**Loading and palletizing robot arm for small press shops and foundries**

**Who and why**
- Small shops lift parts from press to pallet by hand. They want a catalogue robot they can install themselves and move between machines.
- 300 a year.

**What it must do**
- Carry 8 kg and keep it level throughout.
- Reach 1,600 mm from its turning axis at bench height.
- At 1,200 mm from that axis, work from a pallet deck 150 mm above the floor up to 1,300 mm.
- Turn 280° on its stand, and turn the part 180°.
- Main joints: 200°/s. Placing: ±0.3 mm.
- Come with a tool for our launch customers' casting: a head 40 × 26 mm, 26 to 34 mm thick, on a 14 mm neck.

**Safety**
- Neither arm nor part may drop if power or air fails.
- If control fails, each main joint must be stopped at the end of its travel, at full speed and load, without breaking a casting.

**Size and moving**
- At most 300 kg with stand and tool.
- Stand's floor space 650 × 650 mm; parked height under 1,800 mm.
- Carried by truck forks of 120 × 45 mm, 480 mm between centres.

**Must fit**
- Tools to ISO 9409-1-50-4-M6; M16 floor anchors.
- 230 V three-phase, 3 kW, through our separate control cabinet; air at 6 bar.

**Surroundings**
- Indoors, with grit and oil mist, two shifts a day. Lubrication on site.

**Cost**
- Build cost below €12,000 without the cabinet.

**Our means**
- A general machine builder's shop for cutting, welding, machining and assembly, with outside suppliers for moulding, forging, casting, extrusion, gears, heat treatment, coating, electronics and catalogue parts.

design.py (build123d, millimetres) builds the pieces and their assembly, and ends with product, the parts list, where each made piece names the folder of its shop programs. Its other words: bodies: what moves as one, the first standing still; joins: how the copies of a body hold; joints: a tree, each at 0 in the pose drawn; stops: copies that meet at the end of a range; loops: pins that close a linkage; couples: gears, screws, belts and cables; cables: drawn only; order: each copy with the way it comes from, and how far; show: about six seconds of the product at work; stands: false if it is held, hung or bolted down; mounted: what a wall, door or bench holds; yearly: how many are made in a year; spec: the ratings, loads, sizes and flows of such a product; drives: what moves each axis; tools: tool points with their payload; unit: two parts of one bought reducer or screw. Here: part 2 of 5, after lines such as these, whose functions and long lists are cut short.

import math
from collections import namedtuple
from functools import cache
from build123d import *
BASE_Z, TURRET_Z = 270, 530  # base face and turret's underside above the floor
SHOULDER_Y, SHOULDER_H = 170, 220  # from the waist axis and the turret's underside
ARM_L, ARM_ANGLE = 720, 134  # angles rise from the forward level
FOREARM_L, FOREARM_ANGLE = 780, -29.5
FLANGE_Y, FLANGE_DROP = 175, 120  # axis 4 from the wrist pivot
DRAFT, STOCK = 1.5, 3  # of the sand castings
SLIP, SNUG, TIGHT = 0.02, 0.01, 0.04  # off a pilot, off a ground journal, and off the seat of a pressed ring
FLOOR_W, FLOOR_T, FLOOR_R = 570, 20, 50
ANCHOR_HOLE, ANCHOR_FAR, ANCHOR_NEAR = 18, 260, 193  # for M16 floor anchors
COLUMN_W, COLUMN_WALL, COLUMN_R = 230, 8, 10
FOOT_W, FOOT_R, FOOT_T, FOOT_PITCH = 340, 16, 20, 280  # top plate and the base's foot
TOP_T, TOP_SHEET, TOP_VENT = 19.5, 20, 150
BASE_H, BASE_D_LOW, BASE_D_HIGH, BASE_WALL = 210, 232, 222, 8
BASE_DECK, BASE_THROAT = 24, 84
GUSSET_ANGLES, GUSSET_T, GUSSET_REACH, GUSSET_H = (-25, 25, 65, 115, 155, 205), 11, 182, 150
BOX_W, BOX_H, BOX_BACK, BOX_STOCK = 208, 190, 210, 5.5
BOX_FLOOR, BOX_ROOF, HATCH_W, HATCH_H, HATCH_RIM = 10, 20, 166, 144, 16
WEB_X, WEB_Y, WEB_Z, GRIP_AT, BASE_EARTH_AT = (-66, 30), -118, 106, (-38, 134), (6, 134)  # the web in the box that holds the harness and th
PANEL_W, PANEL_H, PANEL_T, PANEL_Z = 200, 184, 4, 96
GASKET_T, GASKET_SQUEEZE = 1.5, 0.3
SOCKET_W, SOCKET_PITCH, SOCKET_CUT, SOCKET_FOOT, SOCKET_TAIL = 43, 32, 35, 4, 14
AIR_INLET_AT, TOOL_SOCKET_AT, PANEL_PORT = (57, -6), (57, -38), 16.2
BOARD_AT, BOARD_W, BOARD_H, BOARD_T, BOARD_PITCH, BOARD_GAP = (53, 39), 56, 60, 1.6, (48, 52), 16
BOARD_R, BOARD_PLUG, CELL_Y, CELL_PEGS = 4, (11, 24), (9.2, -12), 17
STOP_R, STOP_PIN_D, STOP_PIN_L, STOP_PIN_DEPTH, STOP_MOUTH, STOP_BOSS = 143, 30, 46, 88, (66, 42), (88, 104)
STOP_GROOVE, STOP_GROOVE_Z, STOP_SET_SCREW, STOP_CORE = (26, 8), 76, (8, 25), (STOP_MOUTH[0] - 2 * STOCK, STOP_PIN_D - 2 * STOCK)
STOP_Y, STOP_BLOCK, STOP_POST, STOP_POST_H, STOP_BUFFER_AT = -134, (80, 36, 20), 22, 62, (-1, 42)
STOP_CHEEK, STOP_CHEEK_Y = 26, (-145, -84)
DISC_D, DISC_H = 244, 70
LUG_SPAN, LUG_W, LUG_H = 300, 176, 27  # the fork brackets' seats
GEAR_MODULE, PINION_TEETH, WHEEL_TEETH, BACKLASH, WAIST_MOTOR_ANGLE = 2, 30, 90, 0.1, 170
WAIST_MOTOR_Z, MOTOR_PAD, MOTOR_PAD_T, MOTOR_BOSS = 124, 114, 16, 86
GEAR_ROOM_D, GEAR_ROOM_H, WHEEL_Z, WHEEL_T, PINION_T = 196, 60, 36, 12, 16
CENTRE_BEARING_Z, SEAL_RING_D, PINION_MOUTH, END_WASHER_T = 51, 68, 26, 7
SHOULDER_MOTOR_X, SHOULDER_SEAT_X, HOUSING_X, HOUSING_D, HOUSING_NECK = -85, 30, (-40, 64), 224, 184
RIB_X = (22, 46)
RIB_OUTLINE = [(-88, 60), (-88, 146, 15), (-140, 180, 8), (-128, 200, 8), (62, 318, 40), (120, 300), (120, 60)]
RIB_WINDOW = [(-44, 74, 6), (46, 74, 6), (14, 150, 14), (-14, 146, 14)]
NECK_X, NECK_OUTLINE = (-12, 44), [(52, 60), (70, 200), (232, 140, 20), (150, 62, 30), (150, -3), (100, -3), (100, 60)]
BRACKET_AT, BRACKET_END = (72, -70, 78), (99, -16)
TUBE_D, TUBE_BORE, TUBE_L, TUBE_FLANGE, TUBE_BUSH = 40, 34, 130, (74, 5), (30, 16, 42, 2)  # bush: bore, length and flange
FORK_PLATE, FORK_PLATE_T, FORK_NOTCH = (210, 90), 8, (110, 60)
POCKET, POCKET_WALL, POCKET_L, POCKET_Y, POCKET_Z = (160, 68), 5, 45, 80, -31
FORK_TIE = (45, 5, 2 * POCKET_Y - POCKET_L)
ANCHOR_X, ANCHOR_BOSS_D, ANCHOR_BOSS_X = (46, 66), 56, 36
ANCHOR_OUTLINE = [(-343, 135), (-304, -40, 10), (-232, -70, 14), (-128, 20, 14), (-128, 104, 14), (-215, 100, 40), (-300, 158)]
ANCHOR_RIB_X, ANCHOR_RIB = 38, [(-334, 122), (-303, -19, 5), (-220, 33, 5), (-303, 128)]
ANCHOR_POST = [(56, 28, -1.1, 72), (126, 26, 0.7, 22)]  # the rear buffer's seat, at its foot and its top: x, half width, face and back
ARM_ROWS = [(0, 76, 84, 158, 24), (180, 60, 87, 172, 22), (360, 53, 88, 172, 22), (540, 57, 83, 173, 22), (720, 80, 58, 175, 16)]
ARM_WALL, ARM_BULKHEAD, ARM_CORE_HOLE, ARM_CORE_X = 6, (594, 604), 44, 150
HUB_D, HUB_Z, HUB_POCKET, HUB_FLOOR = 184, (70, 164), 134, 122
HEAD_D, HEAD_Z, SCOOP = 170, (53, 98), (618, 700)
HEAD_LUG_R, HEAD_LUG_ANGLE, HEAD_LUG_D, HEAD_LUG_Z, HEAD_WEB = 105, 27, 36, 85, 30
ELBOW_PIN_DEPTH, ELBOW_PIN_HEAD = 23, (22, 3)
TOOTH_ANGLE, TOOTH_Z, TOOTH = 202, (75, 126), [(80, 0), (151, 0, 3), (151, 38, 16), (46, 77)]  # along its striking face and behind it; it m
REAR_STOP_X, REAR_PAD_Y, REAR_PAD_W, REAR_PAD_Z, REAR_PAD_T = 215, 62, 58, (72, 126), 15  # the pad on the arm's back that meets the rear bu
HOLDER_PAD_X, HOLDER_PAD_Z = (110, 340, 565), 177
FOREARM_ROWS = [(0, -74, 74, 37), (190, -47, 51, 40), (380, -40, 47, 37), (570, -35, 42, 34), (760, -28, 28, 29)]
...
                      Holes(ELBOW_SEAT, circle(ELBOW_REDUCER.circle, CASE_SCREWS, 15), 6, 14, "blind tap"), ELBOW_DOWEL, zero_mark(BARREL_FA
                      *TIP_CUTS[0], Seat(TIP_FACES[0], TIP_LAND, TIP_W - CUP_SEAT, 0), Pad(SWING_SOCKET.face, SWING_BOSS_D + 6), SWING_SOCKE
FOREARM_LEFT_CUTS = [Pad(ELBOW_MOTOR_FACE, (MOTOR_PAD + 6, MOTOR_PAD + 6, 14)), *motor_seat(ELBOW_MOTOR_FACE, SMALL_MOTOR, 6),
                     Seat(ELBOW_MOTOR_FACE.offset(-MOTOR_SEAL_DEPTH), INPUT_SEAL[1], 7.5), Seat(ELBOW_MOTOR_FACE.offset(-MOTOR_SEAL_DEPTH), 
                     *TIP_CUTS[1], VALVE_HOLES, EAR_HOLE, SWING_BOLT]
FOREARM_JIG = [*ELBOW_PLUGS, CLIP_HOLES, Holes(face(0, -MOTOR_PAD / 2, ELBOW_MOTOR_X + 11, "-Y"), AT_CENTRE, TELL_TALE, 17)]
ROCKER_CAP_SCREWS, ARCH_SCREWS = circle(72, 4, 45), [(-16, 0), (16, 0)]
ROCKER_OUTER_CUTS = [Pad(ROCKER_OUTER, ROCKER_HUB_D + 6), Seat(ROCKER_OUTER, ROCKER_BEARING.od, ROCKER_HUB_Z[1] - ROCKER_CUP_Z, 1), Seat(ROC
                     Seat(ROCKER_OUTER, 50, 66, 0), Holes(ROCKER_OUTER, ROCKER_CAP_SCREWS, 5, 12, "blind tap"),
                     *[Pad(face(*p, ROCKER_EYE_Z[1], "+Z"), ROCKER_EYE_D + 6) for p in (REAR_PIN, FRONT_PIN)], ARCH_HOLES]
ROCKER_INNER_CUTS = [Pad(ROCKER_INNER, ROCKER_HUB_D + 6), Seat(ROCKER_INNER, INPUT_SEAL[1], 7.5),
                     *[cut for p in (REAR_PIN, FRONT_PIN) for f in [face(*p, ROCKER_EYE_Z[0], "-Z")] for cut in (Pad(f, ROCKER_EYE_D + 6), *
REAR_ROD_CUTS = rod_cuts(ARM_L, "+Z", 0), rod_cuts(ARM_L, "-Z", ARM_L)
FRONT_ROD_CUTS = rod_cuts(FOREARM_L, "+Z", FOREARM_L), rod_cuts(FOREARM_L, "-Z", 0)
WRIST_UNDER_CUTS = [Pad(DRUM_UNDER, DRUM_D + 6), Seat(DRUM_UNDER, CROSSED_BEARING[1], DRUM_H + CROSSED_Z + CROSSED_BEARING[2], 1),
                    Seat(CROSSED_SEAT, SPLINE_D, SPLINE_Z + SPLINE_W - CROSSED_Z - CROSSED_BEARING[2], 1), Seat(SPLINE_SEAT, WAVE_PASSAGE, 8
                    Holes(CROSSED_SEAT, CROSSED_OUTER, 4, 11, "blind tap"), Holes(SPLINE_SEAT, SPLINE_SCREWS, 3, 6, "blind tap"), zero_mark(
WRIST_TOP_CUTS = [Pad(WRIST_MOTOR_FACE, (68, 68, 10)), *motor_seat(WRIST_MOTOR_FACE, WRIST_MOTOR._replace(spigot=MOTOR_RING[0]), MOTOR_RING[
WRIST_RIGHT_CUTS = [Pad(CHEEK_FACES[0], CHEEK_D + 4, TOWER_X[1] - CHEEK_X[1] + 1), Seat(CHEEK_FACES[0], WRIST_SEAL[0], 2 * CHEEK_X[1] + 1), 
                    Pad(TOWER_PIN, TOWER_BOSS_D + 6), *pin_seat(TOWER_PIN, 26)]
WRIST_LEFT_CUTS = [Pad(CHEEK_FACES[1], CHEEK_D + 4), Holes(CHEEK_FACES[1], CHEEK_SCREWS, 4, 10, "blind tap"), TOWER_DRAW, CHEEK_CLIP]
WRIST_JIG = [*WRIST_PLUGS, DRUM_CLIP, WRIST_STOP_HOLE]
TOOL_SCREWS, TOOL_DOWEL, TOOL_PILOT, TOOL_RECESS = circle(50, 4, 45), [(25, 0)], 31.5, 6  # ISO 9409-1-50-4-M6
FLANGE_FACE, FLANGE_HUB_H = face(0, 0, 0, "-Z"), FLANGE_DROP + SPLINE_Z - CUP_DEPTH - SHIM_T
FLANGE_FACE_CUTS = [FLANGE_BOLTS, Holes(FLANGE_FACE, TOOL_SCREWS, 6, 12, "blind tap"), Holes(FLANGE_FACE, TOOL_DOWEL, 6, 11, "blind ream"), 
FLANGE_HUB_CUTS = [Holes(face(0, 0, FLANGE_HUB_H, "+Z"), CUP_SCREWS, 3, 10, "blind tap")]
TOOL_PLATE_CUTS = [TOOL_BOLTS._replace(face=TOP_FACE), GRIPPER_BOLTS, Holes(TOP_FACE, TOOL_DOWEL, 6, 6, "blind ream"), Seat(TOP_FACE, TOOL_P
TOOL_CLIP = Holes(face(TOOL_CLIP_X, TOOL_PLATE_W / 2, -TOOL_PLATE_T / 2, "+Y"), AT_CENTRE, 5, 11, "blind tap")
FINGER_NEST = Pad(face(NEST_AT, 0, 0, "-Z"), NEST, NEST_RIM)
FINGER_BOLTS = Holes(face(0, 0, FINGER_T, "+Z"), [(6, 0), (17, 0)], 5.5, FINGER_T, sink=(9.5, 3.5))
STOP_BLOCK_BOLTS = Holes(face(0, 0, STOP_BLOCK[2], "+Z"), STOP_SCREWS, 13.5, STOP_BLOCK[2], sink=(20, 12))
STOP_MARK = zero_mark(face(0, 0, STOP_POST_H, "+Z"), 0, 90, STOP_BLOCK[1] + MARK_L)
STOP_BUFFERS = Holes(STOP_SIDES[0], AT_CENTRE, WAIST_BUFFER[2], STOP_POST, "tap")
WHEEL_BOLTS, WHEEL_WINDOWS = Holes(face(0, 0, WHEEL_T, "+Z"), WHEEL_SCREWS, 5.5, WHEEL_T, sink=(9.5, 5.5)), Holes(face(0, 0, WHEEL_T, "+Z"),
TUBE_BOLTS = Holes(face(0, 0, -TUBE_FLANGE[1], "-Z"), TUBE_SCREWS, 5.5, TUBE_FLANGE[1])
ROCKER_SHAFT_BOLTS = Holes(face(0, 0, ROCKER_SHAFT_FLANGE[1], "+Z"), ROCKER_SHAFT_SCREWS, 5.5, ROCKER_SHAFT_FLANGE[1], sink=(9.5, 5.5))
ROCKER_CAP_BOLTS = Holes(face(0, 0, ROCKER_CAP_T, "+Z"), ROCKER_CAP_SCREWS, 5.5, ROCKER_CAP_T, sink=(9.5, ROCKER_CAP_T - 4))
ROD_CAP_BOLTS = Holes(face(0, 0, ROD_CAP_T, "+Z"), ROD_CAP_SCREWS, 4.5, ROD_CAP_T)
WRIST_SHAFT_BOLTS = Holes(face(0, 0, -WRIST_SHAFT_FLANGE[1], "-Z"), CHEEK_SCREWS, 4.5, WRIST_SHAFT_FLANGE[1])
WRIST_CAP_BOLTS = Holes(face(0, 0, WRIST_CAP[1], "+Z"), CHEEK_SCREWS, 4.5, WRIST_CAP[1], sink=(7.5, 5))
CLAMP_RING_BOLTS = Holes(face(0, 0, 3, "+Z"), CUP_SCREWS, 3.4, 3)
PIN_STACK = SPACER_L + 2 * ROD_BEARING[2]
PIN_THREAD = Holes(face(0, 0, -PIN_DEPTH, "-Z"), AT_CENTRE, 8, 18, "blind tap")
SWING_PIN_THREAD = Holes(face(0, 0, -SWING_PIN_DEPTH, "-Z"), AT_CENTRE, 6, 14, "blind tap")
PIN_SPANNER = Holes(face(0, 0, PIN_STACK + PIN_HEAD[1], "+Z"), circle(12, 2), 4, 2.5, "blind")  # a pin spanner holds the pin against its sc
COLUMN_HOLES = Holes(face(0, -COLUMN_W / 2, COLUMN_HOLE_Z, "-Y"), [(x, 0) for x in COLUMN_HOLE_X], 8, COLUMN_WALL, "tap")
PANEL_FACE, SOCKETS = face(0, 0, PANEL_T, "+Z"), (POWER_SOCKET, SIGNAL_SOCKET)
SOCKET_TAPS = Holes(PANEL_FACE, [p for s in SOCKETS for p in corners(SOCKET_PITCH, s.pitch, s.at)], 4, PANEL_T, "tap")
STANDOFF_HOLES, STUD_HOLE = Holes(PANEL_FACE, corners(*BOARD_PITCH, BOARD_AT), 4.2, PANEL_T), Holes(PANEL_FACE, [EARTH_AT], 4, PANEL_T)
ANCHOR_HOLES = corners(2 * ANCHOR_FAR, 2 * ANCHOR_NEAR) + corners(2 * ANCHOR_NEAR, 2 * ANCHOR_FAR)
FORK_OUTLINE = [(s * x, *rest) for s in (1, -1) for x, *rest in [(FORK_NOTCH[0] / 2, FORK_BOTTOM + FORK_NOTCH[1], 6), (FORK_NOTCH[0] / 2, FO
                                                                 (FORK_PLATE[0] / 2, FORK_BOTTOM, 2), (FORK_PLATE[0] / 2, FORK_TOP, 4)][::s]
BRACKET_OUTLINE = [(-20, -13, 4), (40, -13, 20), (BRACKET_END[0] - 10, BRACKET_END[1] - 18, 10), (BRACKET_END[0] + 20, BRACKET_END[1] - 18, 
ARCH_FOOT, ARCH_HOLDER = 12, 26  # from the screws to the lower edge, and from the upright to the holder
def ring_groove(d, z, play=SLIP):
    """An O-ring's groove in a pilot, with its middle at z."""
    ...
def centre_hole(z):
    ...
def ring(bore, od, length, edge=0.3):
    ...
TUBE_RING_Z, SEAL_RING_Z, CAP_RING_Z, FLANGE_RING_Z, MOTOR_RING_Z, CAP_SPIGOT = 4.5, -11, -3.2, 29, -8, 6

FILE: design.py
STOP_PIN = [(0, -STOP_PIN_DEPTH), (STOP_PIN_D - SLIP, -STOP_PIN_DEPTH, 1),
            *[(d, side * STOP_GROOVE[1] / 2 - STOP_GROOVE_Z) for side in (-1, 1) for d in (STOP_GROOVE[0], STOP_PIN_D - SLIP)[::side]], (STOP_PIN_D - SLIP, STOP_PIN_L, 1), (0, STOP_PIN_L)]
ELBOW_PIN = [(0, -ELBOW_PIN_DEPTH), (STOP_RING[0] + TIGHT, -ELBOW_PIN_DEPTH, 1), (STOP_RING[0] + TIGHT, STOP_RING[2]), (ELBOW_PIN_HEAD[0], STOP_RING[2]),
             (ELBOW_PIN_HEAD[0], STOP_RING[2] + ELBOW_PIN_HEAD[1], 1), (0, STOP_RING[2] + ELBOW_PIN_HEAD[1])]
SWING_PIN = [(0, -SWING_PIN_DEPTH), (SWING_SLEEVE[0] - SLIP, -SWING_PIN_DEPTH, 1), (SWING_SLEEVE[0] - SLIP, SWING_SLEEVE[2]), (SWING_PIN_HEAD[0], SWING_SLEEVE[2]),
             (SWING_PIN_HEAD[0], SWING_SLEEVE[2] + SWING_PIN_HEAD[1], 0.5), (0, SWING_SLEEVE[2] + SWING_PIN_HEAD[1])]
CABLE_TUBE = [(TUBE_BORE, -TUBE_FLANGE[1], 1.5), (TUBE_FLANGE[0], -TUBE_FLANGE[1], 0.5), (TUBE_FLANGE[0], 0), (WAIST_REDUCER.bore - SLIP, 0), *ring_groove(WAIST_REDUCER.bore, TUBE_RING_Z),
              (WAIST_REDUCER.bore - SLIP, 9, 0.5), (TUBE_D, 9), (TUBE_D, TUBE_L, 1.5), (TUBE_BORE, TUBE_L, 1)]
WHEEL_BORE, WHEEL_D, PINION_D = 56, GEAR_MODULE * (WHEEL_TEETH + 2), GEAR_MODULE * (PINION_TEETH + 2)
WHEEL_BLANK = [(WHEEL_BORE, 0, 0.5), (WHEEL_D, 0), (WHEEL_D, WHEEL_T), (WHEEL_BORE, WHEEL_T, 0.5)]
PINION_Z = WHEEL_Z - (PINION_T - WHEEL_T) / 2
PINION_L, PINION_FLOOR = WAIST_MOTOR_Z - MOTOR_COLLAR - PINION_Z, WAIST_MOTOR_Z - LARGE_MOTOR.shaft_l - PINION_Z - 0.5
PINION_BLANK = [(PINION_MOUTH, 0, 1), (PINION_D, 0), (PINION_D, PINION_T), (INPUT_HUB, PINION_T), (INPUT_HUB, PINION_L, 1.5), (LARGE_MOTOR.shaft, PINION_L, 0.5), (LARGE_MOTOR.shaft, PINION_FLOOR),
                (PINION_MOUTH, PINION_FLOOR)]
END_WASHER = [(PLAIN_HOLE[6], 0), (PINION_MOUTH - 0.15, 0, 0.3), *ring_groove(PINION_MOUTH, END_WASHER_T / 2, 0.15), (PINION_MOUTH - 0.15, END_WASHER_T, 0.5), (PLAIN_HOLE[6], END_WASHER_T)]
SEAL_RING = [(INPUT_SEAL[1], -18, 0.5), (SEAL_RING_D - 0.1, -18, 0.5), *ring_groove(SEAL_RING_D, SEAL_RING_Z, 0.1), (SEAL_RING_D - 0.1, -5),
             (LARGE_MOTOR.spigot - 0.5, -5, 0.5), (LARGE_MOTOR.spigot - 0.5, -0.3, 0.5), (44, -0.3), (44, -10.5), (INPUT_SEAL[1], -10.5)]
WRIST_MOTOR_RING = [(28, -MOTOR_RING[1]), (MOTOR_RING[0] - SLIP, -MOTOR_RING[1], 0.5), *ring_groove(MOTOR_RING[0], MOTOR_RING_Z), (MOTOR_RING[0] - SLIP, -0.1, 0.3), (WRIST_MOTOR.spigot, -0.1, 0.5),
                    (WRIST_MOTOR.spigot, -3.5), (WAVE_SEAL[1], -3.5, 0.5), (WAVE_SEAL[1], -11), (28, -11)]
ROCKER_SHAFT_Z = HEAD_Z[1] - ROCKER_SHAFT_FLANGE[1]
ROCKER_SEAT = ROCKER_CUP_Z + ROCKER_BEARING.cup_width - ROCKER_BEARING.width - ROCKER_SHAFT_Z
ROCKER_STACK = ROCKER_SEAT + 2 * ROCKER_BEARING.width + ROCKER_SLEEVE_L
ROCKER_END = ROCKER_STACK + 12.5
ROCKER_SHAFT = [(0, 0), (ROCKER_SHAFT_FLANGE[0] - SLIP, 0, 0.5), (ROCKER_SHAFT_FLANGE[0] - SLIP, ROCKER_SHAFT_FLANGE[1], 0.5), (INPUT_SEAL[0], ROCKER_SHAFT_FLANGE[1]), (INPUT_SEAL[0], ROCKER_SEAT, 0.8),
                (ROCKER_BEARING.bore - SNUG, ROCKER_SEAT), (ROCKER_BEARING.bore - SNUG, ROCKER_STACK - 4), (27.6, ROCKER_STACK - 4), (27.6, ROCKER_STACK - 1),
                (ROCKER_NUT[0], ROCKER_STACK - 1), (ROCKER_NUT[0], ROCKER_END, 1), *centre_hole(ROCKER_END)]
ROCKER_SLEEVE = ring(48, ROCKER_BEARING.od - 0.1, ROCKER_SLEEVE_L)
CAP_NOSE = ROCKER_CUP_Z + 2 * ROCKER_BEARING.cup_width + ROCKER_SLEEVE_L - ROCKER_HUB_Z[1] - ROCKER_CAP_GAP
ROCKER_CAP = [(CAGE_ROOM, CAP_NOSE), (ROCKER_BEARING.od - SLIP, CAP_NOSE, 0.3), *ring_groove(ROCKER_BEARING.od, CAP_RING_Z), (ROCKER_BEARING.od - SLIP, 0), (ROCKER_CAP_D, 0), (ROCKER_CAP_D, ROCKER_CAP_T, 1),
              (0, ROCKER_CAP_T), (0, ROCKER_CAP_T - 2.5), (47, ROCKER_CAP_T - 2.5), (47, CAP_NOSE + 3), (CAGE_ROOM, CAP_NOSE + 3)]
ROD_PIN = [(0, -PIN_DEPTH), (PIN_D - SNUG, -PIN_DEPTH, 0.5), (PIN_D - SNUG, PIN_STACK), (PIN_HEAD[0], PIN_STACK), (PIN_HEAD[0], PIN_STACK + PIN_HEAD[1], 0.5), (0, PIN_STACK + PIN_HEAD[1])]
ROD_SPACER = [(PIN_D + 0.1, 0, 0.3), (SPACER_FOOT[0], 0, 0.3), (*SPACER_FOOT, 0.3), (PIN_HEAD[0], SPACER_FOOT[1]), (PIN_HEAD[0], SPACER_L, 0.3), (PIN_D + 0.1, SPACER_L, 0.3)]
ROD_CAP = [(30, -CAP_SPIGOT), (ROD_BEARING[1] - SLIP, -CAP_SPIGOT, 0.3), (ROD_BEARING[1] - SLIP, 0), (ROD_CAP_D, 0), (ROD_CAP_D, ROD_CAP_T, 1), (0, ROD_CAP_T), (0, 0), (30, 0)]
CONE_X, WRIST_JOURNAL = WRIST_BEARING_X + WRIST_BEARING.width, WRIST_BEARING.bore - SNUG
BUSH_L, WRIST_SEAT, WRIST_SPAN = CHEEK_X[1] + 0.5 - CONE_X, CHEEK_X[1] - CONE_X, 2 * CHEEK_X[1]
WRIST_SHAFT = [(0, -WRIST_SHAFT_FLANGE[1]), (WRIST_SHAFT_FLANGE[0], -WRIST_SHAFT_FLANGE[1], 1), (WRIST_SHAFT_FLANGE[0], 0), (WRIST_SEAL[0] - SNUG, 0), (WRIST_SEAL[0] - SNUG, WRIST_SEAT, 0.8),
               (WRIST_JOURNAL, WRIST_SEAT), (WRIST_JOURNAL, WRIST_SPAN - 4, 1.5), (18.4, WRIST_SPAN - 4), (18.4, WRIST_SPAN - 1),
               (WRIST_NUT[0], WRIST_SPAN - 1), (WRIST_NUT[0], WRIST_SPAN + 10, 0.8), *centre_hole(WRIST_SPAN + 10)]
# Each nut clamps its two cones on a spacer, which is ground to suit the pair and the sleeve or shoulder between its cups, and so sets the preload
ROCKER_SPACER, WRIST_SPACER = ring(ROCKER_BEARING.bore + 0.1, 36, ROCKER_SLEEVE_L), ring(WRIST_BEARING.bore + 0.1, 30, 2 * WRIST_BEARING_X)
BUSH_BORE, BUSH_D, BUSH_DEPTH = WRIST_JOURNAL + SLIP, WRIST_SEAL[0] - SNUG, BUSH_L - BUSH_COLLAR_T
BUSH_RELIEF = [(BUSH_BORE + 2 * RELIEF_DEEP, BUSH_DEPTH, 0.5), (BUSH_BORE + 2 * RELIEF_DEEP, BUSH_DEPTH - RELIEF_W + RELIEF_RAMP), (BUSH_BORE, BUSH_DEPTH - RELIEF_W)]
WRIST_BUSH = [(BUSH_BORE, 0, 0.5), (BUSH_D, 0, 0.5), (BUSH_D, BUSH_L, 0.5), (BUSH_COLLAR_BORE, BUSH_L, 0.3), (BUSH_COLLAR_BORE, BUSH_DEPTH, 0.3), *BUSH_RELIEF]
WRIST_COVER = [(34, 0), (WRIST_CAP[0], 0, 0.5), (*WRIST_CAP, 1.5), (0, WRIST_CAP[1]), (0, WRIST_CAP[1] - 2), (34, WRIST_CAP[1] - 2)]
FLANGE_T = FLANGE_DROP + CROSSED_Z
TOOL_FLANGE = [(TOOL_PILOT, 0, 0.5), (FLANGE_D, 0, 0.5), (FLANGE_D, FLANGE_RIM), (FLANGE_SEAL[0], FLANGE_RIM, 1.5), (FLANGE_SEAL[0], FLANGE_T - 0.5, 0.3),
               (60, FLANGE_T - 0.5), (60, FLANGE_T), (CROSSED_BEARING[0] - SLIP, FLANGE_T), *ring_groove(CROSSED_BEARING[0], FLANGE_RING_Z), (CROSSED_BEARING[0] - SLIP, FLANGE_T + 14, 0.5),
               (32, FLANGE_T + 14), (32, FLANGE_HUB_H), (16 - SLIP, FLANGE_HUB_H), (16 - SLIP, FLANGE_HUB_H + 4, 0.5), (0, FLANGE_HUB_H + 4), (0, TOOL_RECESS), (TOOL_PILOT, TOOL_RECESS)]
CLAMP_RING = ring(17, 32, 3)
CENTRING_RING = ring(20, TOOL_PILOT - SLIP, 10.5, 0.5)


def outline(points):
    """A face through points (x, y), or (x, y, radius) where the corner is round."""
    with BuildSketch() as shape:
        area = sum(a[0] * b[1] - b[0] * a[1] for a, b in zip(points, points[1:] + points[:1]))
        Polygon(*[p[:2] for p in (points if area > 0 else points[::-1])], align=None)
        for x, y, radius in [p for p in points if len(p) > 2]:
            fillet(shape.vertices().sort_by_distance((x, y, 0))[0], radius)
    return shape.sketch


def rounded(w, h, r, about=(0, 0)):
    return outline([(*p, r) for p in corners(w, h, about)])


def lug(points, angle, side, about=(0, 0)):
    """A stop's outline through points along its striking face, which runs at this angle, and behind it."""
    return outline([(*polar(r, angle, polar(t, angle + 90 * side, about)), *corner) for r, t, *corner in points])


def turned(profile, on=Plane.XY):
    """A solid of revolution about the plane's normal, through (diameter, z) or (diameter, z, radius)."""
    with BuildPart() as solid:
        revolve(Plane.XZ * outline([(p[0] / 2, *p[1:]) for p in profile]), Axis.Z)
    return solid.part.moved(on.location)


def broken(profile):
    """A turned profile with its chamfers drawn out."""
    points = []
    for before, (d, z, *edge), after in zip(profile[-1:] + profile, profile, profile[1:] + profile[:1]):
        toward = lambda p: (d + 2 * edge[0] * ((p[0] > d) - (p[0] < d)), z + edge[0] * ((p[1] > z) - (p[1] < z)))
        points += [toward(before), toward(after)] if edge else [(d, z)]
    return points


def lathed(profile, *features):
    """A turned piece with its drilled features."""
    with BuildPart() as piece:
        with BuildSketch(Plane.XZ):
            add(outline([(d / 2, z) for d, z in broken(profile)]))
        revolve(axis=Axis.Z)
        if features:
            machine(*features)
    return piece.part


def boss(d, low, parting, high, edge=0, on=Plane.XY):
    """A round boss that is d across at the parting and drafted to both ends."""
    end = lambda z: (d - 2 * abs(z - parting) * math.tan(math.radians(DRAFT)), z, *([edge] if edge else []))
    return turned([(0, low), end(low), *([(d, parting)] if low < parting < high else []), end(high), (0, high)], on)


def drafted(shape, low, parting, high, edge=0, on=Plane.XY, angle=DRAFT):
    """The outline lies at the parting, and is drawn down to low and up to high with draft; edge rounds both ends."""
    halves = []
    for end in sorted({low, high} - {parting}):
        pull = Plane((0, 0, parting), z_dir=(0, 0, end - parting))
        with BuildPart() as half:
            extrude(Pos(0, 0, parting) * shape, abs(end - parting), pull.z_dir)
            if angle:
                draft(half.faces() - half.faces().filter_by(Plane.XY), pull, angle)
            if edge:
                fillet(half.faces().sort_by(Axis(pull.origin, pull.z_dir))[-1].edges(), edge)
        halves.append(half.part)
    with BuildPart() as solid:
        add(halves)
    return solid.part.moved(on.location)


def lofted(rows, pull):
    """A limb through rows (x, y0, y1, z0, z1, corner radius), drafted from its middle along pull, "Y" or "Z"."""
    sections = []
    for x, y0, y1, z0, z1, r in rows:
        dy, dz = [(pull == a) * size / 2 * math.tan(math.radians(DRAFT)) for a, size in (("Z", z1 - z0), ("Y", y1 - y0))]
        corner = [(y0 + dy, z0 + dz, r), (y1 - dy, z0 + dz, r), (y1 - dy, z1 - dz, r), (y0 + dy, z1 - dz, r)]
        ym, zm = (y0 + y1) / 2, (z0 + z1) / 2
        points = [corner[0], (ym, z0), corner[1], corner[2], (ym, z1), corner[3]] if pull == "Y" else [*corner[:2], (y1, zm), *corner[2:], (y0, zm)]
        sections.append(Plane.YZ.offset(x) * outline(points))
    with BuildPart() as limb:
        loft(sections)
    return limb.part


def block(xs, ys, zs):
    return Solid.make_box(*[abs(b - a) for a, b in (xs, ys, zs)], Plane((min(xs), min(ys), min(zs))))


def roofed(solid, along, low, high, pull):
    """Gives the two ends of a boss, low and high along one axis, a ridge at the parting and draft along the pull."""
    reach, fall = 400, 400 * math.tan(math.radians(DRAFT - 0.4))
    with BuildPart() as roof:
        plane = Plane((0, 0, 0), face(0, 0, 0, pull).z_dir, face(0, 0, 0, pull).z_dir.cross(face(0, 0, 0, along).z_dir))
        extrude(plane * outline([(-reach, low + fall), (0, low), (reach, low + fall), (reach, high - fall), (0, high), (-reach, high - fall)]), 1000, both=True)
        add(solid, mode=Mode.INTERSECT)
    return roof.part


def blend(radius, body):
    """Adds a body to the part that is being built, with a fillet all along the joint."""
    add(body)
    fillet(edges(Select.NEW), radius)


def tap_drill(holes):
    """Diameter and full depth of the drill that goes before a tap."""
    pitch = holes.pitch or PITCH[holes.d]
    return round(holes.d - pitch + 0.01, 1), holes.depth + (2.5 * pitch if holes.kind == "blind tap" else 0)


def cutters(feature):
    """The metal that a machined feature takes away."""
    if isinstance(feature, Pad):
        shape = rounded(*feature.size) if isinstance(feature.size, tuple) else Face(Wire.make_circle(feature.size / 2))
        return [Solid.extrude((feature.face * shape).face(), feature.face.z_dir * feature.rise)]
    if isinstance(feature, Seat):
        d, lead = feature.d, feature.lead
        mouth = [(d, -lead), (d + 2 * lead + 2, 1), (d, 1), (d, STOCK)] if lead else [(d, STOCK)]
        return [turned([(0, -feature.depth), (d, -feature.depth), *mouth, (0, STOCK)], feature.face)]
    d, depth = feature.d, feature.depth
    if feature.kind == "blind tap":
        core, deep = tap_drill(feature)
        end = [(0, -deep - 0.18 * core), (core, -deep), (core, -depth), (d, -depth)]
    elif feature.kind == "blind ream":
        end = [(0, -depth - 1 - 0.18 * d), (d - 0.2, -depth - 1), (d - 0.2, -depth), (d, -depth)]
    elif feature.kind == "blind":
        end = [(0, -depth - 1 - 0.3 * d), (d, -depth - 1)]
    else:
        end = [(0, -depth - 0.5), (d, -depth - 0.5)]
    wide, sunk = feature.sink or (d, 0)
    hole = turned([*end, *([(d, -sunk), (wide, -sunk)] if sunk else []), (wide, STOCK), (0, STOCK)])
    return [hole.moved(feature.face.location * Pos(*spot)) for spot in feature.spots]


def machine(*features):
    """Cuts these features out of the part that is being built."""
    add([cutter for feature in features for cutter in cutters(feature)], mode=Mode.SUBTRACT)


def gear_outline(module, teeth, first=0):
    """Involute teeth of 20 degrees; a tooth stands at the angle first."""
    pitch = module * teeth / 2
    base, root, tip = pitch * math.cos(math.radians(20)), pitch - 1.25 * module, pitch + module
    involute = lambda r: math.degrees(math.sqrt(r * r - base * base) / base - math.acos(base / r))
    half = lambda r: 90 / teeth - math.degrees(BACKLASH / 2 / pitch) + involute(pitch) - involute(max(r, base))
    start = max(base, root + 0.3 * module)
    radii, foot = (start, (start + tip) / 2, tip), half(start) + math.degrees(0.15 * module / root)
    edges = []
    for a in [first + 360 * k / teeth for k in range(teeth)]:
        for side in (-1, 1):
            edges += [Edge.make_line(polar(root, a + side * foot), polar(start, a + side * half(start))), Edge.make_three_point_arc(*[polar(r, a + side * half(r)) for r in radii])]
        edges += [Edge.make_three_point_arc(*[polar(tip, a + s * half(tip)) for s in (-1, 0, 1)]), Edge.make_line(polar(root, a + foot), polar(root, a + 360 / teeth - foot))]
    teeth_face = Face(Wire(edges))
    return teeth_face if teeth_face.normal_at().Z > 0 else -teeth_face


# Castings. Each has an outside with its machining stock, and rooms that the cores leave.
def base_outside():
    back, top = BOX_BACK + BOX_STOCK, BASE_D_HIGH / 2 - 8
    with BuildPart() as gusset:
        loft([Pos(0, 0, z) * outline([(top - 12, -t / 2), (x, -t / 2, 3), (x, t / 2, 3), (top - 12, t / 2)]) for z, x, t in ((FOOT_T - 2, GUSSET_REACH, GUSSET_T + 3), (GUSSET_H, top + 4, GUSSET_T - 3))])
    with BuildPart() as base:
        add(turned([(0, FOOT_T - 1), (BASE_D_LOW, FOOT_T - 1), (BASE_D_HIGH, BASE_H + STOCK), (0, BASE_H + STOCK)]))
        blend(5, drafted(outline([(-BOX_W / 2, -back, 8), (BOX_W / 2, -back, 8), (BOX_W / 2, -20), (-BOX_W / 2, -20)]), -STOCK, -STOCK, BOX_H, 4, angle=1.1))
        blend(5, drafted(rounded(FOOT_W + 2, FOOT_W + 2, FOOT_R), -STOCK, -STOCK, FOOT_T, 3))
        for angle in GUSSET_ANGLES:
            blend(3, Rot(0, 0, angle) * gusset.part)
        near, far = STOP_CHEEK_Y
        add(drafted(rounded(STOP_BLOCK[0], STOP_BLOCK[1] + 14, 6, (0, STOP_Y + 5)), BOX_H - 2, BOX_H - 2, BOX_H + 4))
        for side in (-1, 1):
            add(drafted(rounded(STOP_CHEEK + STOCK, far - near, 4, (side * (STOP_BLOCK[0] + STOP_CHEEK - STOCK) / 2, (near + far) / 2)), BOX_H - 2, BOX_H - 2, BASE_H + STOCK))
    return base.part


def base_room():
    low, high, roof = BASE_D_LOW - 2 * BASE_WALL, BASE_D_HIGH - 2 * BASE_WALL, BASE_H - BASE_DECK
    with BuildPart() as room:
        add(turned([(0, -STOCK), (low, -STOCK), (high, roof, 8), (BASE_THROAT, roof), (BASE_THROAT - 2, BASE_H + STOCK), (0, BASE_H + STOCK)]))
        inner = BOX_BACK - HATCH_RIM
        extrude(face(0, -inner, (BOX_H + BOX_FLOOR - BOX_ROOF) / 2, "-Y") * rounded(BOX_W - 2 * BASE_WALL - 6, BOX_H - BOX_FLOOR - BOX_ROOF, 8), -inner + 40)
        extrude(BASE_BACK.offset(3 * STOCK) * rounded(HATCH_W, HATCH_H, 8), -HATCH_RIM - 4 * STOCK)
        extrude(WEB_FACE * outline([(WEB_X[0], WEB_Z, 20), (WEB_X[1], WEB_Z, 20), (WEB_X[1], roof), (WEB_X[0], roof)]), -GRIP_H, mode=Mode.SUBTRACT)
    return room.part


@cache
def make_base():
    with BuildPart() as base:
        add(base_outside())
        add(base_room(), mode=Mode.SUBTRACT)
        machine(*BASE_UNDER_CUTS, *BASE_TOP_CUTS, *BASE_BACK_CUTS, *BASE_JIG)
    return base.part

def turret_outside():
    side, housing, under = Plane.YZ, face(0, SHOULDER_Y, SHOULDER_H, "+X"), WAIST_MOTOR_Z - MOTOR_PAD_T
    with BuildPart() as rib:
        add(drafted(outline(RIB_OUTLINE), RIB_X[0], RIB_X[0], RIB_X[1] + STOCK, on=side))
        add(drafted(outline(RIB_WINDOW), RIB_X[0] - 1, RIB_X[1] + STOCK + 1, RIB_X[1] + STOCK + 1, on=side), mode=Mode.SUBTRACT)
    with BuildPart() as shoulder:
        add(boss(HOUSING_D, -7, 0, HOUSING_X[1], 6, housing))
        blend(5, boss(HOUSING_NECK, HOUSING_X[0], 0, 2, on=housing))
        blend(8, drafted(rounded(MOTOR_PAD + 2, MOTOR_PAD + 2, 14), SHOULDER_MOTOR_X - STOCK, HOUSING_X[0] + 2, HOUSING_X[0] + 2, on=housing))
        blend(5, rib.part)
        add(drafted(outline(NECK_OUTLINE), NECK_X[0], 0, NECK_X[1], 4, side))
    with BuildPart() as turret:
        add(roofed(turned([(0, -20), (DISC_D, -20), (DISC_D, DISC_H, 4), (0, DISC_H)]), "+Z", -2 * STOCK, DISC_H + 1, "+X"))
        blend(8, turned([(0, 10), (MOTOR_BOSS - 30, 10), (MOTOR_BOSS, 27), (MOTOR_BOSS, under - 12, 14), (MOTOR_PAD - 8, under + 1), (0, under + 1)], face(*PINION_AT, 0, "+Z")))
        add(drafted(outline([(-LUG_W / 2, -2 * STOCK), (LUG_W / 2, -2 * STOCK), (LUG_W / 2, LUG_H, 6), (-LUG_W / 2, LUG_H, 6)]), -LUG_SPAN / 2 - STOCK, 0, LUG_SPAN / 2 + STOCK, on=side, angle=1.1))
        add(drafted(rounded(MOTOR_PAD, MOTOR_PAD, 12, PINION_AT), under, under, WAIST_MOTOR_Z + STOCK))
        blend(2, boss(2 * TUBE_D, DISC_H - 6, DISC_H - 6, DISC_H + 5, 2))
        add(shoulder.part)
        pin_boss = turned([(0, -STOCK - 1), (STOP_BOSS[0], -STOCK - 1), (STOP_BOSS[0], STOP_BOSS[1] + 1), (0, STOP_BOSS[1] + 1)], face(0, STOP_R, 0, "+Z"))
        add(roofed(pin_boss, "+Z", -STOCK - 0.5, STOP_BOSS[1], "+X"))
        x, y, z = BRACKET_AT
        top = z + (x - RIB_X[1] + 4) * math.tan(math.radians(DRAFT))
        add(drafted(outline([(y - 14, DISC_H - 10), (y + 14, DISC_H - 10), (y + 14, top, 3), (y - 14, top, 3)]), RIB_X[1] - 4, RIB_X[1] - 4, x + 20, on=side))
        for points, end in FRONT_STOP_LUG:
            add(drafted(lug(points, FRONT_STOP_ANGLE, -1, FRONT_STOP_SEAT), 40, 40, end, on=side))
    return turret.part


def turret_rooms():
    housing, pilot = face(0, SHOULDER_Y, SHOULDER_H, "+X"), SHOULDER_REDUCER.pilot
    with BuildPart() as gears:
        rough = WAIST_REDUCER.pilot - 2 * STOCK
        add(turned([(0, -10), (rough, -10), (rough, 24), (GEAR_ROOM_D, 26), (GEAR_ROOM_D, GEAR_ROOM_H, 6), (96, GEAR_ROOM_H, 4), (88, CENTRE_BEARING_Z), (40, CENTRE_BEARING_Z), (40, 80), (0, 80)]))
        add(turned([(0, WHEEL_Z - 4), (70, WHEEL_Z - 4, 2), (70, 100), (62, 103), (62, 130), (0, 130)], face(*PINION_AT, 0, "+Z")))
    wall, end = SHOULDER_MOTOR_X + MOTOR_SEAL_DEPTH, HOUSING_X[1] + 1
    reducer = turned([(0, wall + 15), (pilot - 10, wall + 15, 6), (pilot - 6, SHOULDER_SEAT_X + STOCK), (pilot + 26, SHOULDER_SEAT_X + STOCK), (pilot + 28, end), (0, end)], housing)
    drain = turned([(0, SHOULDER_MOTOR_X - 4), (86, SHOULDER_MOTOR_X - 4), (82, wall, 4), (0, wall)], housing)
    step, floor = STOP_MOUTH[1] - STOCK, STOP_PIN_DEPTH - STOCK
    stop = turned([(0, -10), (STOP_CORE[0], -10), (STOP_CORE[0], step), (STOP_CORE[1], step), (STOP_CORE[1], floor), (0, floor)], face(0, STOP_R, 0, "+Z"))
    return gears.part, reducer, drain, stop


@cache
def make_turret():
    with BuildPart() as turret:
        add(turret_outside())
        add(turret_rooms(), mode=Mode.SUBTRACT)
        machine(*TURRET_UNDER_CUTS, *TURRET_TOP_CUTS, *TURRET_RIGHT_CUTS, *TURRET_LEFT_CUTS, *TURRET_JIG)
    return turret.part


def anchor_outside():
    parting = sum(ANCHOR_X) / 2
    with BuildPart() as post:
        loft([Pos(0, 0, x) * lug([(-w, front, 6), (w, front, 6), (w, back, 6), (-w, back, 6)], REAR_STOP_ANGLE, 1, REAR_STOP) for x, w, front, back in ANCHOR_POST])
    with BuildPart() as anchor:
        add(drafted(outline(ANCHOR_OUTLINE), ANCHOR_X[0] - STOCK, parting, ANCHOR_X[1], 3))
        blend(5, boss(ANCHOR_BOSS_D, ANCHOR_BOSS_X, parting, HOST_X + STOCK, 3, face(*REAR_PIN, 0, "+Z")))
        blend(6, post.part)
        add(drafted(outline(ANCHOR_RIB), ANCHOR_RIB_X, ANCHOR_X[0], ANCHOR_X[0], 2))
    return anchor.part


@cache
def make_anchor():
    with BuildPart() as anchor:
        add(anchor_outside())
        machine(*ANCHOR_INNER_CUTS, *ANCHOR_OUTER_CUTS, REAR_BUFFER)
    return anchor.part


@cache
def arm_limb(wall):
    return lofted([(x, wall - h, h - wall, z0 + wall, z1 - wall, r - wall) for x, h, z0, z1, r in ARM_ROWS], "Y")


def lower_arm_outside():
    head = face(ARM_L, 0, 0, "+Z")
    with BuildPart() as arm:
        add(arm_limb(0))
        extrude(Plane.XZ * outline([(SCOOP[0] - 10, 185), (SCOOP[1], HEAD_Z[1] - 1), (ARM_L + 1, HEAD_Z[1] - 1), (ARM_L + 1, 185)]), HEAD_D, both=True, mode=Mode.SUBTRACT)
        hub = turned([(0, 60), (HUB_D, 60), (HUB_D, 128, 60), (HUB_D - 30, HUB_Z[1] + 8), (0, HUB_Z[1] + 8)])
        blend(3, roofed(hub, "+Z", HUB_Z[0] - 1.5 * STOCK, HUB_Z[1] + 1.5 * STOCK, "+Y"))
        add(turned([(0, HEAD_Z[0] - STOCK), (HEAD_D, HEAD_Z[0] - STOCK), (HEAD_D, HEAD_Z[1], 6), (0, HEAD_Z[1])], head))
        add(turned([(0, HEAD_Z[0] - STOCK), (HEAD_LUG_D, HEAD_Z[0] - STOCK), (HEAD_LUG_D, HEAD_LUG_Z, 5), (0, HEAD_LUG_Z)], face(*HEAD_LUG, 0, "+Z")))
        web = [(78, -HEAD_WEB / 2), (HEAD_LUG_R, -HEAD_WEB / 2), (HEAD_LUG_R, HEAD_WEB / 2), (78, HEAD_WEB / 2)]
        extrude(Plane.XY.offset(HEAD_Z[0] - STOCK) * lug(web, HEAD_LUG_ANGLE, 1, (ARM_L, 0)), HEAD_LUG_Z - HEAD_Z[0] - STOCK)
        blend(6, drafted(lug(TOOTH, TOOTH_ANGLE, 1), TOOTH_Z[0], TOOTH_Z[0], TOOTH_Z[1], angle=0))
        add(drafted(rounded(REAR_PAD_W, REAR_PAD_Z[1] - REAR_PAD_Z[0], 8, (REAR_STOP_X, sum(REAR_PAD_Z) / 2)), -REAR_PAD_Y, 0, 0, 2, Plane.XZ))
        for x in HOLDER_PAD_X:
            add(drafted(outline([(x - 13, 158), (x + 13, 158), (x + 13, HOLDER_PAD_Z + 2), (x - 13, HOLDER_PAD_Z + 2)]), -20, 0, 35, on=Plane.XZ))
    return arm.part


def lower_arm_rooms():
    with BuildPart() as room:
        add(arm_limb(ARM_WALL))
        add([block((-1, HUB_D / 2 + 4), (-99, 99), (0, 200)), block(ARM_BULKHEAD, (-99, 99), (0, 200)), block((ARM_BULKHEAD[0], ARM_L + 1), (-99, 99), (0, HEAD_Z[1]))], mode=Mode.SUBTRACT)
        add([block((REAR_STOP_X - REAR_PAD_W, REAR_STOP_X + REAR_PAD_W), (REAR_PAD_Y - REAR_PAD_T, 99), (0, 200)),
             block((0, REAR_STOP_X), (-99, 99), (0, ARM_ROWS[1][2] + REAR_PAD_T))], mode=Mode.SUBTRACT)
        extrude(face(ARM_BULKHEAD[0] - 5, 0, 132, "+X") * rounded(ARM_CORE_HOLE + 16, ARM_CORE_HOLE, 20), 20)
        extrude(face(ARM_CORE_X, 0, 70, "+Z") * rounded(ARM_CORE_HOLE + 16, ARM_CORE_HOLE, 20), 35)
    return room.part, turned([(0, HUB_FLOOR), (HUB_POCKET - 4, HUB_FLOOR, 4), (HUB_POCKET, HUB_Z[1] + 8), (0, HUB_Z[1] + 8)])


@cache
def make_lower_arm():
    with BuildPart() as arm:
        add(lower_arm_outside())
        add(lower_arm_rooms(), mode=Mode.SUBTRACT)
        machine(*ARM_INNER_CUTS, *ARM_OUTER_CUTS)
    return arm.part


@cache
def forearm_limb(wall):
    return lofted([(x, y0 + wall, y1 - wall, wall - w, w - wall, 10 - wall) for x, y0, y1, w in FOREARM_ROWS], "Z")


def forearm_outside():
    with BuildPart() as forearm:
        add(forearm_limb(0))
        blend(8, turned([(0, BARREL_Z[0]), (BARREL_D - 2, BARREL_Z[0], 8), (BARREL_D, 0), (BARREL_D - 3, BARREL_Z[1] + STOCK), (0, BARREL_Z[1] + STOCK)]))
        blend(5, drafted(rounded(MOTOR_PAD + 1, MOTOR_PAD + 1, 14), ELBOW_MOTOR_X - STOCK, BARREL_Z[0] + 2, BARREL_Z[0] + 2))
        add(boss(TIP_D, -TIP_W / 2 - STOCK, 0, TIP_W / 2 + STOCK, on=face(FOREARM_L, 0, 0, "+Z")))
        add(drafted(Rot(0, 0, EAR_ANGLE) * outline([(80, -14), (EAR_R + 10, -14, 8), (EAR_R + 10, 14, 8), (80, 14)]), EAR_Z, 0, 6))
        scallop = [(0, -SCALLOP_L), (SCALLOP_D - 0.6, -SCALLOP_L, 2), (SCALLOP_D, STOCK + 1), (0, STOCK + 1)]
        add([turned(scallop, face(*spot, BARREL_Z[1], "+Z")) for spot in circle(BARREL_D - 3 + SCALLOP_D - 2 * SCALLOP_DEEP, CASE_SCREWS, 15)[2:-2]], mode=Mode.SUBTRACT)
        for stop, low in zip(BARREL_STOPS, BARREL_LUG_Z):
            add(drafted(lug(BARREL_LUG, *stop), low, low, BARREL_Z[1] - 1))
        add(drafted(lug(TIP_FIN, FIN_ANGLE, 1, (FOREARM_L, 0)), -TIP_FIN_W / 2, 0, TIP_FIN_W / 2))
        blend(3, boss(SWING_BOSS_D, 0, 0, SWING_BOSS_Z + STOCK, on=face(*SWING_STOP, 0, "+Z")))
        add(drafted(rounded(64, 24, 6, (VALVE_AT[0], VALVE_AT[1] + 4)), VALVE_Z, -28, -28))
        for x in CLIP_X:
            add(drafted(outline([(x - 12, 34), (x + 12, 34), (x + 12, CLIP_Y, 3), (x - 12, CLIP_Y, 3)]), -12, 0, 26, angle=0))
    return forearm.part


def forearm_rooms():
    with BuildPart() as room:
        add(forearm_limb(FOREARM_WALL))
        add([block((-1, BARREL_D / 2 + 8), (-99, 99), (-50, 50)), block((FOREARM_L - TIP_D / 2 - 6, FOREARM_L), (-99, 99), (-50, 50))], mode=Mode.SUBTRACT)
        with Locations(SWING_STOP):
            Hole(SWING_BOSS_D / 2)
        for x in FOREARM_SLOTS:
            extrude(face(x, -20, 0, "-Y") * rounded(*FOREARM_SLOT, 12), 42)
    wall, pilot, end = ELBOW_MOTOR_X + MOTOR_SEAL_DEPTH, ELBOW_REDUCER.pilot, BARREL_Z[1] + STOCK + 1
    reducer = turned([(0, wall + 12), (pilot - 8, wall + 12, 6), (pilot - 5, end), (0, end)])
    drain = turned([(0, ELBOW_MOTOR_X - 4), (86, ELBOW_MOTOR_X - 4), (82, wall, 4), (0, wall)])
    return room.part, reducer, drain


@cache
def make_forearm():
    with BuildPart() as forearm:
        add(forearm_outside())
        add(forearm_rooms(), mode=Mode.SUBTRACT)
        machine(*FOREARM_RIGHT_CUTS, *FOREARM_LEFT_CUTS, *FOREARM_JIG)
    return forearm.part


def rocker_outside():
    parting = sum(ROCKER_Z) / 2
    with BuildPart() as rocker:
        add(drafted(outline(ROCKER_OUTLINE), ROCKER_Z[0], parting, ROCKER_Z[1], 3))
        for low, high in ((ROCKER_Z[0] - 1, parting), (parting, ROCKER_Z[1] + 1)):
            add(drafted(outline(ROCKER_WINDOW), low, parting, high, angle=-2), mode=Mode.SUBTRACT)
        blend(5, boss(ROCKER_HUB_D, ROCKER_HUB_Z[0] - STOCK, parting, ROCKER_HUB_Z[1] + STOCK))
        for pin in (REAR_PIN, FRONT_PIN):
            blend(3, boss(ROCKER_EYE_D, ROCKER_EYE_Z[0] - 2, parting, ROCKER_EYE_Z[1] + 2, on=face(*pin, 0, "+Z")))
        add(drafted(outline(ROCKER_RECESS), ROCKER_Z[0] - 0.5, ROCKER_Z[0] - 0.5, ROCKER_Z[0] + ROCKER_RECESS_DEEP, 3, angle=10), mode=Mode.SUBTRACT)
    return rocker.part


@cache
def make_rocker():
    with BuildPart() as rocker:
        add(rocker_outside())
        machine(*ROCKER_OUTER_CUTS, *ROCKER_INNER_CUTS)
    return rocker.part


def rod_outside(length, crank):
    """An I-section between two eyes; crank sets its middle aside, and a straight rod has a boss there."""
    path = [(0, 0), (ROD_KNEE, crank), (length - ROD_KNEE, crank), (length, 0)] if crank else [(0, 0), (length, 0)]

    def strip(width, back):
        with BuildSketch() as shape:
            with BuildLine() as middle:
                FilletPolyline(*path, radius=60) if crank else Line(*path)
            add(Face(middle.wire().trim(back / length, 1 - back / length).offset_2d(width / 2)))
        return Sketch([f if f.normal_at().Z > 0 else -f for f in shape.faces()])

    with BuildPart() as rod:
        add(drafted(strip(ROD_H, 0.1), -ROD_W / 2, 0, ROD_W / 2, 3))
        for side in (-1, 1):
            add(drafted(strip(ROD_CHANNEL, 48), side * ROD_WEB / 2, side * (ROD_W / 2 + 0.5), side * (ROD_W / 2 + 0.5), 3, angle=10), mode=Mode.SUBTRACT)
        for x in (0, length):
            blend(3, boss(EYE_D, -EYE_W / 2 - 2, 0, EYE_W / 2 + 2, on=face(x, 0, 0, "+Z")))
        if not crank:
            add(boss(ROD_BOSS[0], -ROD_BOSS[1] / 2, 0, ROD_BOSS[1] / 2, 3, face(length / 2, 0, 0, "+Z")))
    return rod.part


@cache
def make_rear_rod():
    with BuildPart() as rod:
        add(rod_outside(ARM_L, 0))
        machine(*REAR_ROD_CUTS[0], *REAR_ROD_CUTS[1])
    return rod.part


@cache
def make_front_rod():
    with BuildPart() as rod:
        add(rod_outside(FOREARM_L, ROD_CRANK))
        machine(*FRONT_ROD_CUTS[0], *FRONT_ROD_CUTS[1])
    return rod.part


def wrist_outside():
    side, drum = Plane.YZ, face(0, FLANGE_Y, 0, "+Z")
    with BuildPart() as tower:
        add(drafted(outline(TOWER_OUTLINE), TOWER_X[0] + 1, TOWER_X[0] + 1, TOWER_X[1], 3, side))
        add(drafted(outline(TOWER_WINDOW), TOWER_X[0], TOWER_X[1] + 1, TOWER_X[1] + 1, on=side), mode=Mode.SUBTRACT)
    seams = [p for z in DRUM_SEAMS for p in ((DRUM_D, z - DRUM_SEAM), (DRUM_D - 2 * DRUM_SEAM, z), (DRUM_D, z + DRUM_SEAM))]
    with BuildPart() as wrist:
        add(roofed(turned([(0, -DRUM_H - 9), (DRUM_D, -DRUM_H - 9), *seams, (DRUM_D, -10), (DRUM_D + 10, -7, 2), (DRUM_D + 10, 0, 2), (0, 0)], drum), "+Z", -DRUM_H - 4, 9, "+X"))
        for s in (-1, 1):
            blend(3, drafted(outline(CHEEK_OUTLINE), s * CHEEK_WEB_X[0], s * CHEEK_WEB_X[0], s * CHEEK_WEB_X[1], 3, side))
            blend(3, boss(CHEEK_D, CHEEK_X[0], CHEEK_X[0], CHEEK_X[1] + STOCK, on=face(0, 0, 0, (s, 0, 0))))
        add(tower.part)
        add(drafted(lug(BRIDGE, WRIST_STOP_ANGLE, -1, WRIST_STOP), -CHEEK_WEB_X[0] - 2, 0, CHEEK_WEB_X[0] + 2, on=side, angle=0))
        add(drafted(Pos(FLANGE_Y, 0) * outline(HOSE_EAR), -HOSE_EAR_T / 2, 0, HOSE_EAR_T / 2, 1, side))
        add(boss(TOWER_BOSS_D, TOWER_X[0], TOWER_X[0], HOST_X + STOCK, on=face(0, *FRONT_PIN, "+X")))
    return wrist.part


def wrist_rooms():
    drum, floor = face(0, FLANGE_Y, 0, "+Z"), WRIST_MOTOR_Z + 2
    with BuildPart() as cup:
        add(turned([(0, floor), (CUP_D - 4, floor, 5), (CUP_D + 1, 12), (0, 12)], drum))
        add(block((TOWER_X[0] - 1, CUP_D), (0, 300), (floor - 1, 13)), mode=Mode.SUBTRACT)
    under, step = -DRUM_H - 6, CROSSED_Z + CROSSED_BEARING[2] - STOCK
    return cup.part, turned([(0, under), (CROSSED_BEARING[1] - 5, under), (CROSSED_BEARING[1] - 6, step), (SPLINE_D - 5, step), (SPLINE_D - 6, SPLINE_Z + 4), (0, SPLINE_Z + 4)], drum)


@cache
def make_wrist():
    with BuildPart() as wrist:
        add(wrist_outside())
        add(wrist_rooms(), mode=Mode.SUBTRACT)
        machine(*WRIST_UNDER_CUTS, *WRIST_TOP_CUTS, *WRIST_RIGHT_CUTS, *WRIST_LEFT_CUTS, *WRIST_JIG)
    return wrist.part


# Pedestal, brackets and other pieces of plate and tube
def make_floor_plate():
    with BuildPart() as plate:
        with BuildSketch():
            RectangleRounded(FLOOR_W, FLOOR_W, FLOOR_R)
            with Locations(ANCHOR_HOLES):
                Circle(ANCHOR_HOLE / 2, mode=Mode.SUBTRACT)
        extrude(amount=FLOOR_T)
    return plate.part


def make_column():
    with BuildPart() as column:
        with BuildSketch():
            RectangleRounded(COLUMN_W, COLUMN_W, COLUMN_R)
            RectangleRounded(COLUMN_W - 2 * COLUMN_WALL, COLUMN_W - 2 * COLUMN_WALL, COLUMN_R - COLUMN_WALL, mode=Mode.SUBTRACT)
        extrude(amount=BASE_Z - TOP_T - FLOOR_T)
        machine(COLUMN_HOLES)
    return column.part


def make_top_plate():
    with BuildPart() as plate:
        with BuildSketch():
            RectangleRounded(FOOT_W, FOOT_W, FOOT_R)
            Circle(TOP_VENT / 2, mode=Mode.SUBTRACT)
        extrude(amount=-TOP_T)
        machine(TOP_TAPS, TOP_DOWELS)
    return plate.part


def make_panel():
    with BuildPart() as panel:
        with BuildSketch():
            RectangleRounded(PANEL_W, PANEL_H, 6)
            with Locations(PANEL_SCREWS):
                Circle(PLAIN_HOLE[5] / 2, mode=Mode.SUBTRACT)
            with Locations(AIR_INLET_AT, TOOL_SOCKET_AT):
                Circle(PANEL_PORT / 2, mode=Mode.SUBTRACT)
            for socket in SOCKETS:
                with Locations(socket.at):
                    RectangleRounded(SOCKET_CUT, socket.cut_out, 2, mode=Mode.SUBTRACT)
        extrude(amount=PANEL_T)
        machine(SOCKET_TAPS, STANDOFF_HOLES, STUD_HOLE)
    return panel.part


def make_gasket():
    with BuildPart() as gasket:
        with BuildSketch():
            RectangleRounded(PANEL_W, PANEL_H, 6)
            RectangleRounded(HATCH_W + 2, HATCH_H + 2, 8, mode=Mode.SUBTRACT)
            with Locations(PANEL_SCREWS):
                Circle(PLAIN_HOLE[5] / 2, mode=Mode.SUBTRACT)
        extrude(amount=GASKET_T)
    return gasket.part


def make_battery_board():
    with BuildPart() as board:
        with BuildSketch():
            RectangleRounded(BOARD_W, BOARD_H, BOARD_R)
            with Locations(corners(*BOARD_PITCH) + [(s * CELL_PEGS / 2, y) for s in (-1, 1) for y in CELL_Y]):
                Circle(1.6, mode=Mode.SUBTRACT)
        extrude(amount=BOARD_T)
    return board.part


@cache
def make_fork_plate():
    with BuildPart() as plate:
        with BuildSketch():
            add(outline(FORK_OUTLINE))
            with Locations(FORK_SCREWS):
                Circle(PLAIN_HOLE[10] / 2, mode=Mode.SUBTRACT)
        extrude(amount=FORK_PLATE_T)
    return plate.part


@cache
def make_fork_pocket():
    with BuildPart() as pocket:
        with BuildSketch():
            RectangleRounded(*POCKET, POCKET_WALL + 2)
            RectangleRounded(POCKET[0] - 2 * POCKET_WALL, POCKET[1] - 2 * POCKET_WALL, 2, mode=Mode.SUBTRACT)
        extrude(amount=POCKET_L / 2, both=True)
    return pocket.part


@cache
def make_fork_tie():
    with BuildPart() as tie:
        with BuildSketch():
            Rectangle(*FORK_TIE[:2])
        extrude(amount=FORK_TIE[2] / 2, both=True)
    return tie.part


def make_turret_bracket():
    with BuildPart() as bracket:
        with BuildSketch():
            add(outline(BRACKET_OUTLINE))
            with Locations(*BRACKET_SCREWS, BRACKET_END):
                Circle(PLAIN_HOLE[6] / 2, mode=Mode.SUBTRACT)
        extrude(amount=BRACKET_T)
    return bracket.part

def make_arch_bracket():
    t = BRACKET_T
    with BuildPart() as bracket:
        with BuildSketch(Plane.YZ):
            add(outline([(-ARCH_FOOT, 0), (ARCH_H, 0, t), (ARCH_H, -ARCH_REACH), (ARCH_H + t, -ARCH_REACH), (ARCH_H + t, t, 2 * t), (-ARCH_FOOT, t)]))
        extrude(amount=ARCH_W / 2, both=True)
        fillet(bracket.edges().group_by(Axis.Y)[0].filter_by(Axis.Z) + bracket.edges().group_by(Axis.Z)[0].filter_by(Axis.Y), 8)
        machine(Holes(face(0, 0, t, "+Z"), ARCH_SCREWS, PLAIN_HOLE[6], t), Holes(face(0, ARCH_H + t, -ARCH_HOLDER, "+Y"), AT_CENTRE, PLAIN_HOLE[6], t))
    return bracket.part


def make_stop_block():
    with BuildPart() as stop:
        Box(*STOP_BLOCK, align=UPRIGHT)
        Box(STOP_POST, STOP_BLOCK[1], STOP_POST_H, align=UPRIGHT)
        machine(STOP_BLOCK_BOLTS, STOP_BUFFERS, STOP_MARK)
    return stop.part


def make_tool_plate():
    with BuildPart() as plate:
        with BuildSketch():
            with Locations((sum(TOOL_PLATE_X) / 2, 0)):
                RectangleRounded(TOOL_PLATE_X[1] - TOOL_PLATE_X[0], TOOL_PLATE_W, 8)
        extrude(amount=-TOOL_PLATE_T)
        machine(*TOOL_PLATE_CUTS, TOOL_CLIP)
    return plate.part


@cache
def make_finger():
    with BuildPart() as finger:
        Box(FINGER_L, FINGER_W, FINGER_THIN, align=(Align.MIN, Align.CENTER, Align.MIN))
        Box(FINGER_ROOT, FINGER_W, FINGER_T, align=(Align.MIN, Align.CENTER, Align.MIN))
        with Locations((NEST_START, 0)):
            Box(FINGER_L - NEST_START, FINGER_W, NEST_RIM, align=(Align.MIN, Align.CENTER, Align.MAX))
        machine(FINGER_BOLTS, FINGER_NEST)
    return finger.part


@cache
def make_finger_pad():
    with BuildPart() as pad:
        with BuildSketch():
            RectangleRounded(*PAD)
        extrude(amount=PAD_T)
    return pad.part


# Turned pieces
def make_stop_pin():
    return lathed(STOP_PIN)


def make_elbow_pin():
    return lathed(ELBOW_PIN)


def make_swing_pin():
    return lathed(SWING_PIN, SWING_PIN_THREAD)


def make_cable_tube():
    return lathed(CABLE_TUBE, TUBE_BOLTS)


def keyway(motor, low, high):
    """In a hub, toward +X."""
    return block((0, motor.shaft / 2 + motor.key[3]), (-motor.key[0] / 2, motor.key[0] / 2), (low, high))


def make_waist_wheel():
    with BuildPart() as wheel:
        extrude(gear_outline(GEAR_MODULE, WHEEL_TEETH), WHEEL_T)
        machine(Seat(WHEEL_BOLTS.face, WHEEL_BORE, WHEEL_T), Seat(face(0, 0, 0, "-Z"), WHEEL_BORE, 1), WHEEL_BOLTS, WHEEL_WINDOWS)
    return wheel.part


def make_waist_pinion():
    with BuildPart() as pinion:
        add(lathed([(d - (d == PINION_D) * 6 * GEAR_MODULE, *rest) for d, *rest in PINION_BLANK]))
        with BuildSketch():
            add(gear_outline(GEAR_MODULE, PINION_TEETH))
            Circle(INPUT_HUB / 2, mode=Mode.SUBTRACT)
        extrude(amount=PINION_T)
        add(keyway(LARGE_MOTOR, PINION_FLOOR, PINION_L), mode=Mode.SUBTRACT)
    return pinion.part


def make_end_washer():
    return lathed(END_WASHER)


def make_seal_ring():
    return lathed(SEAL_RING)


def make_motor_ring():
    return lathed(WRIST_MOTOR_RING)


def make_rocker_shaft():
    return lathed(ROCKER_SHAFT, ROCKER_SHAFT_BOLTS)


def make_rocker_sleeve():
    return lathed(ROCKER_SLEEVE)


def make_rocker_spacer():
    return lathed(ROCKER_SPACER)


def make_rocker_cap():
    return lathed(ROCKER_CAP, ROCKER_CAP_BOLTS)


@cache
def make_rod_pin():
    return lathed(ROD_PIN, PIN_THREAD, PIN_SPANNER)


@cache
def make_rod_spacer():
    return lathed(ROD_SPACER)


@cache
def make_rod_cap():
    return lathed(ROD_CAP, ROD_CAP_BOLTS)


def make_wrist_shaft():
    return lathed(WRIST_SHAFT, WRIST_SHAFT_BOLTS)


def make_wrist_spacer():
    return lathed(WRIST_SPACER)


def make_wrist_bush():
    return lathed(WRIST_BUSH)


def make_wrist_cap():
    return lathed(WRIST_COVER, WRIST_CAP_BOLTS)


def make_tool_flange():
    return lathed(TOOL_FLANGE, *FLANGE_FACE_CUTS, *FLANGE_HUB_CUTS)


def make_clamp_ring():
    return lathed(CLAMP_RING, CLAMP_RING_BOLTS)


def make_centring_ring():
    return lathed(CENTRING_RING)
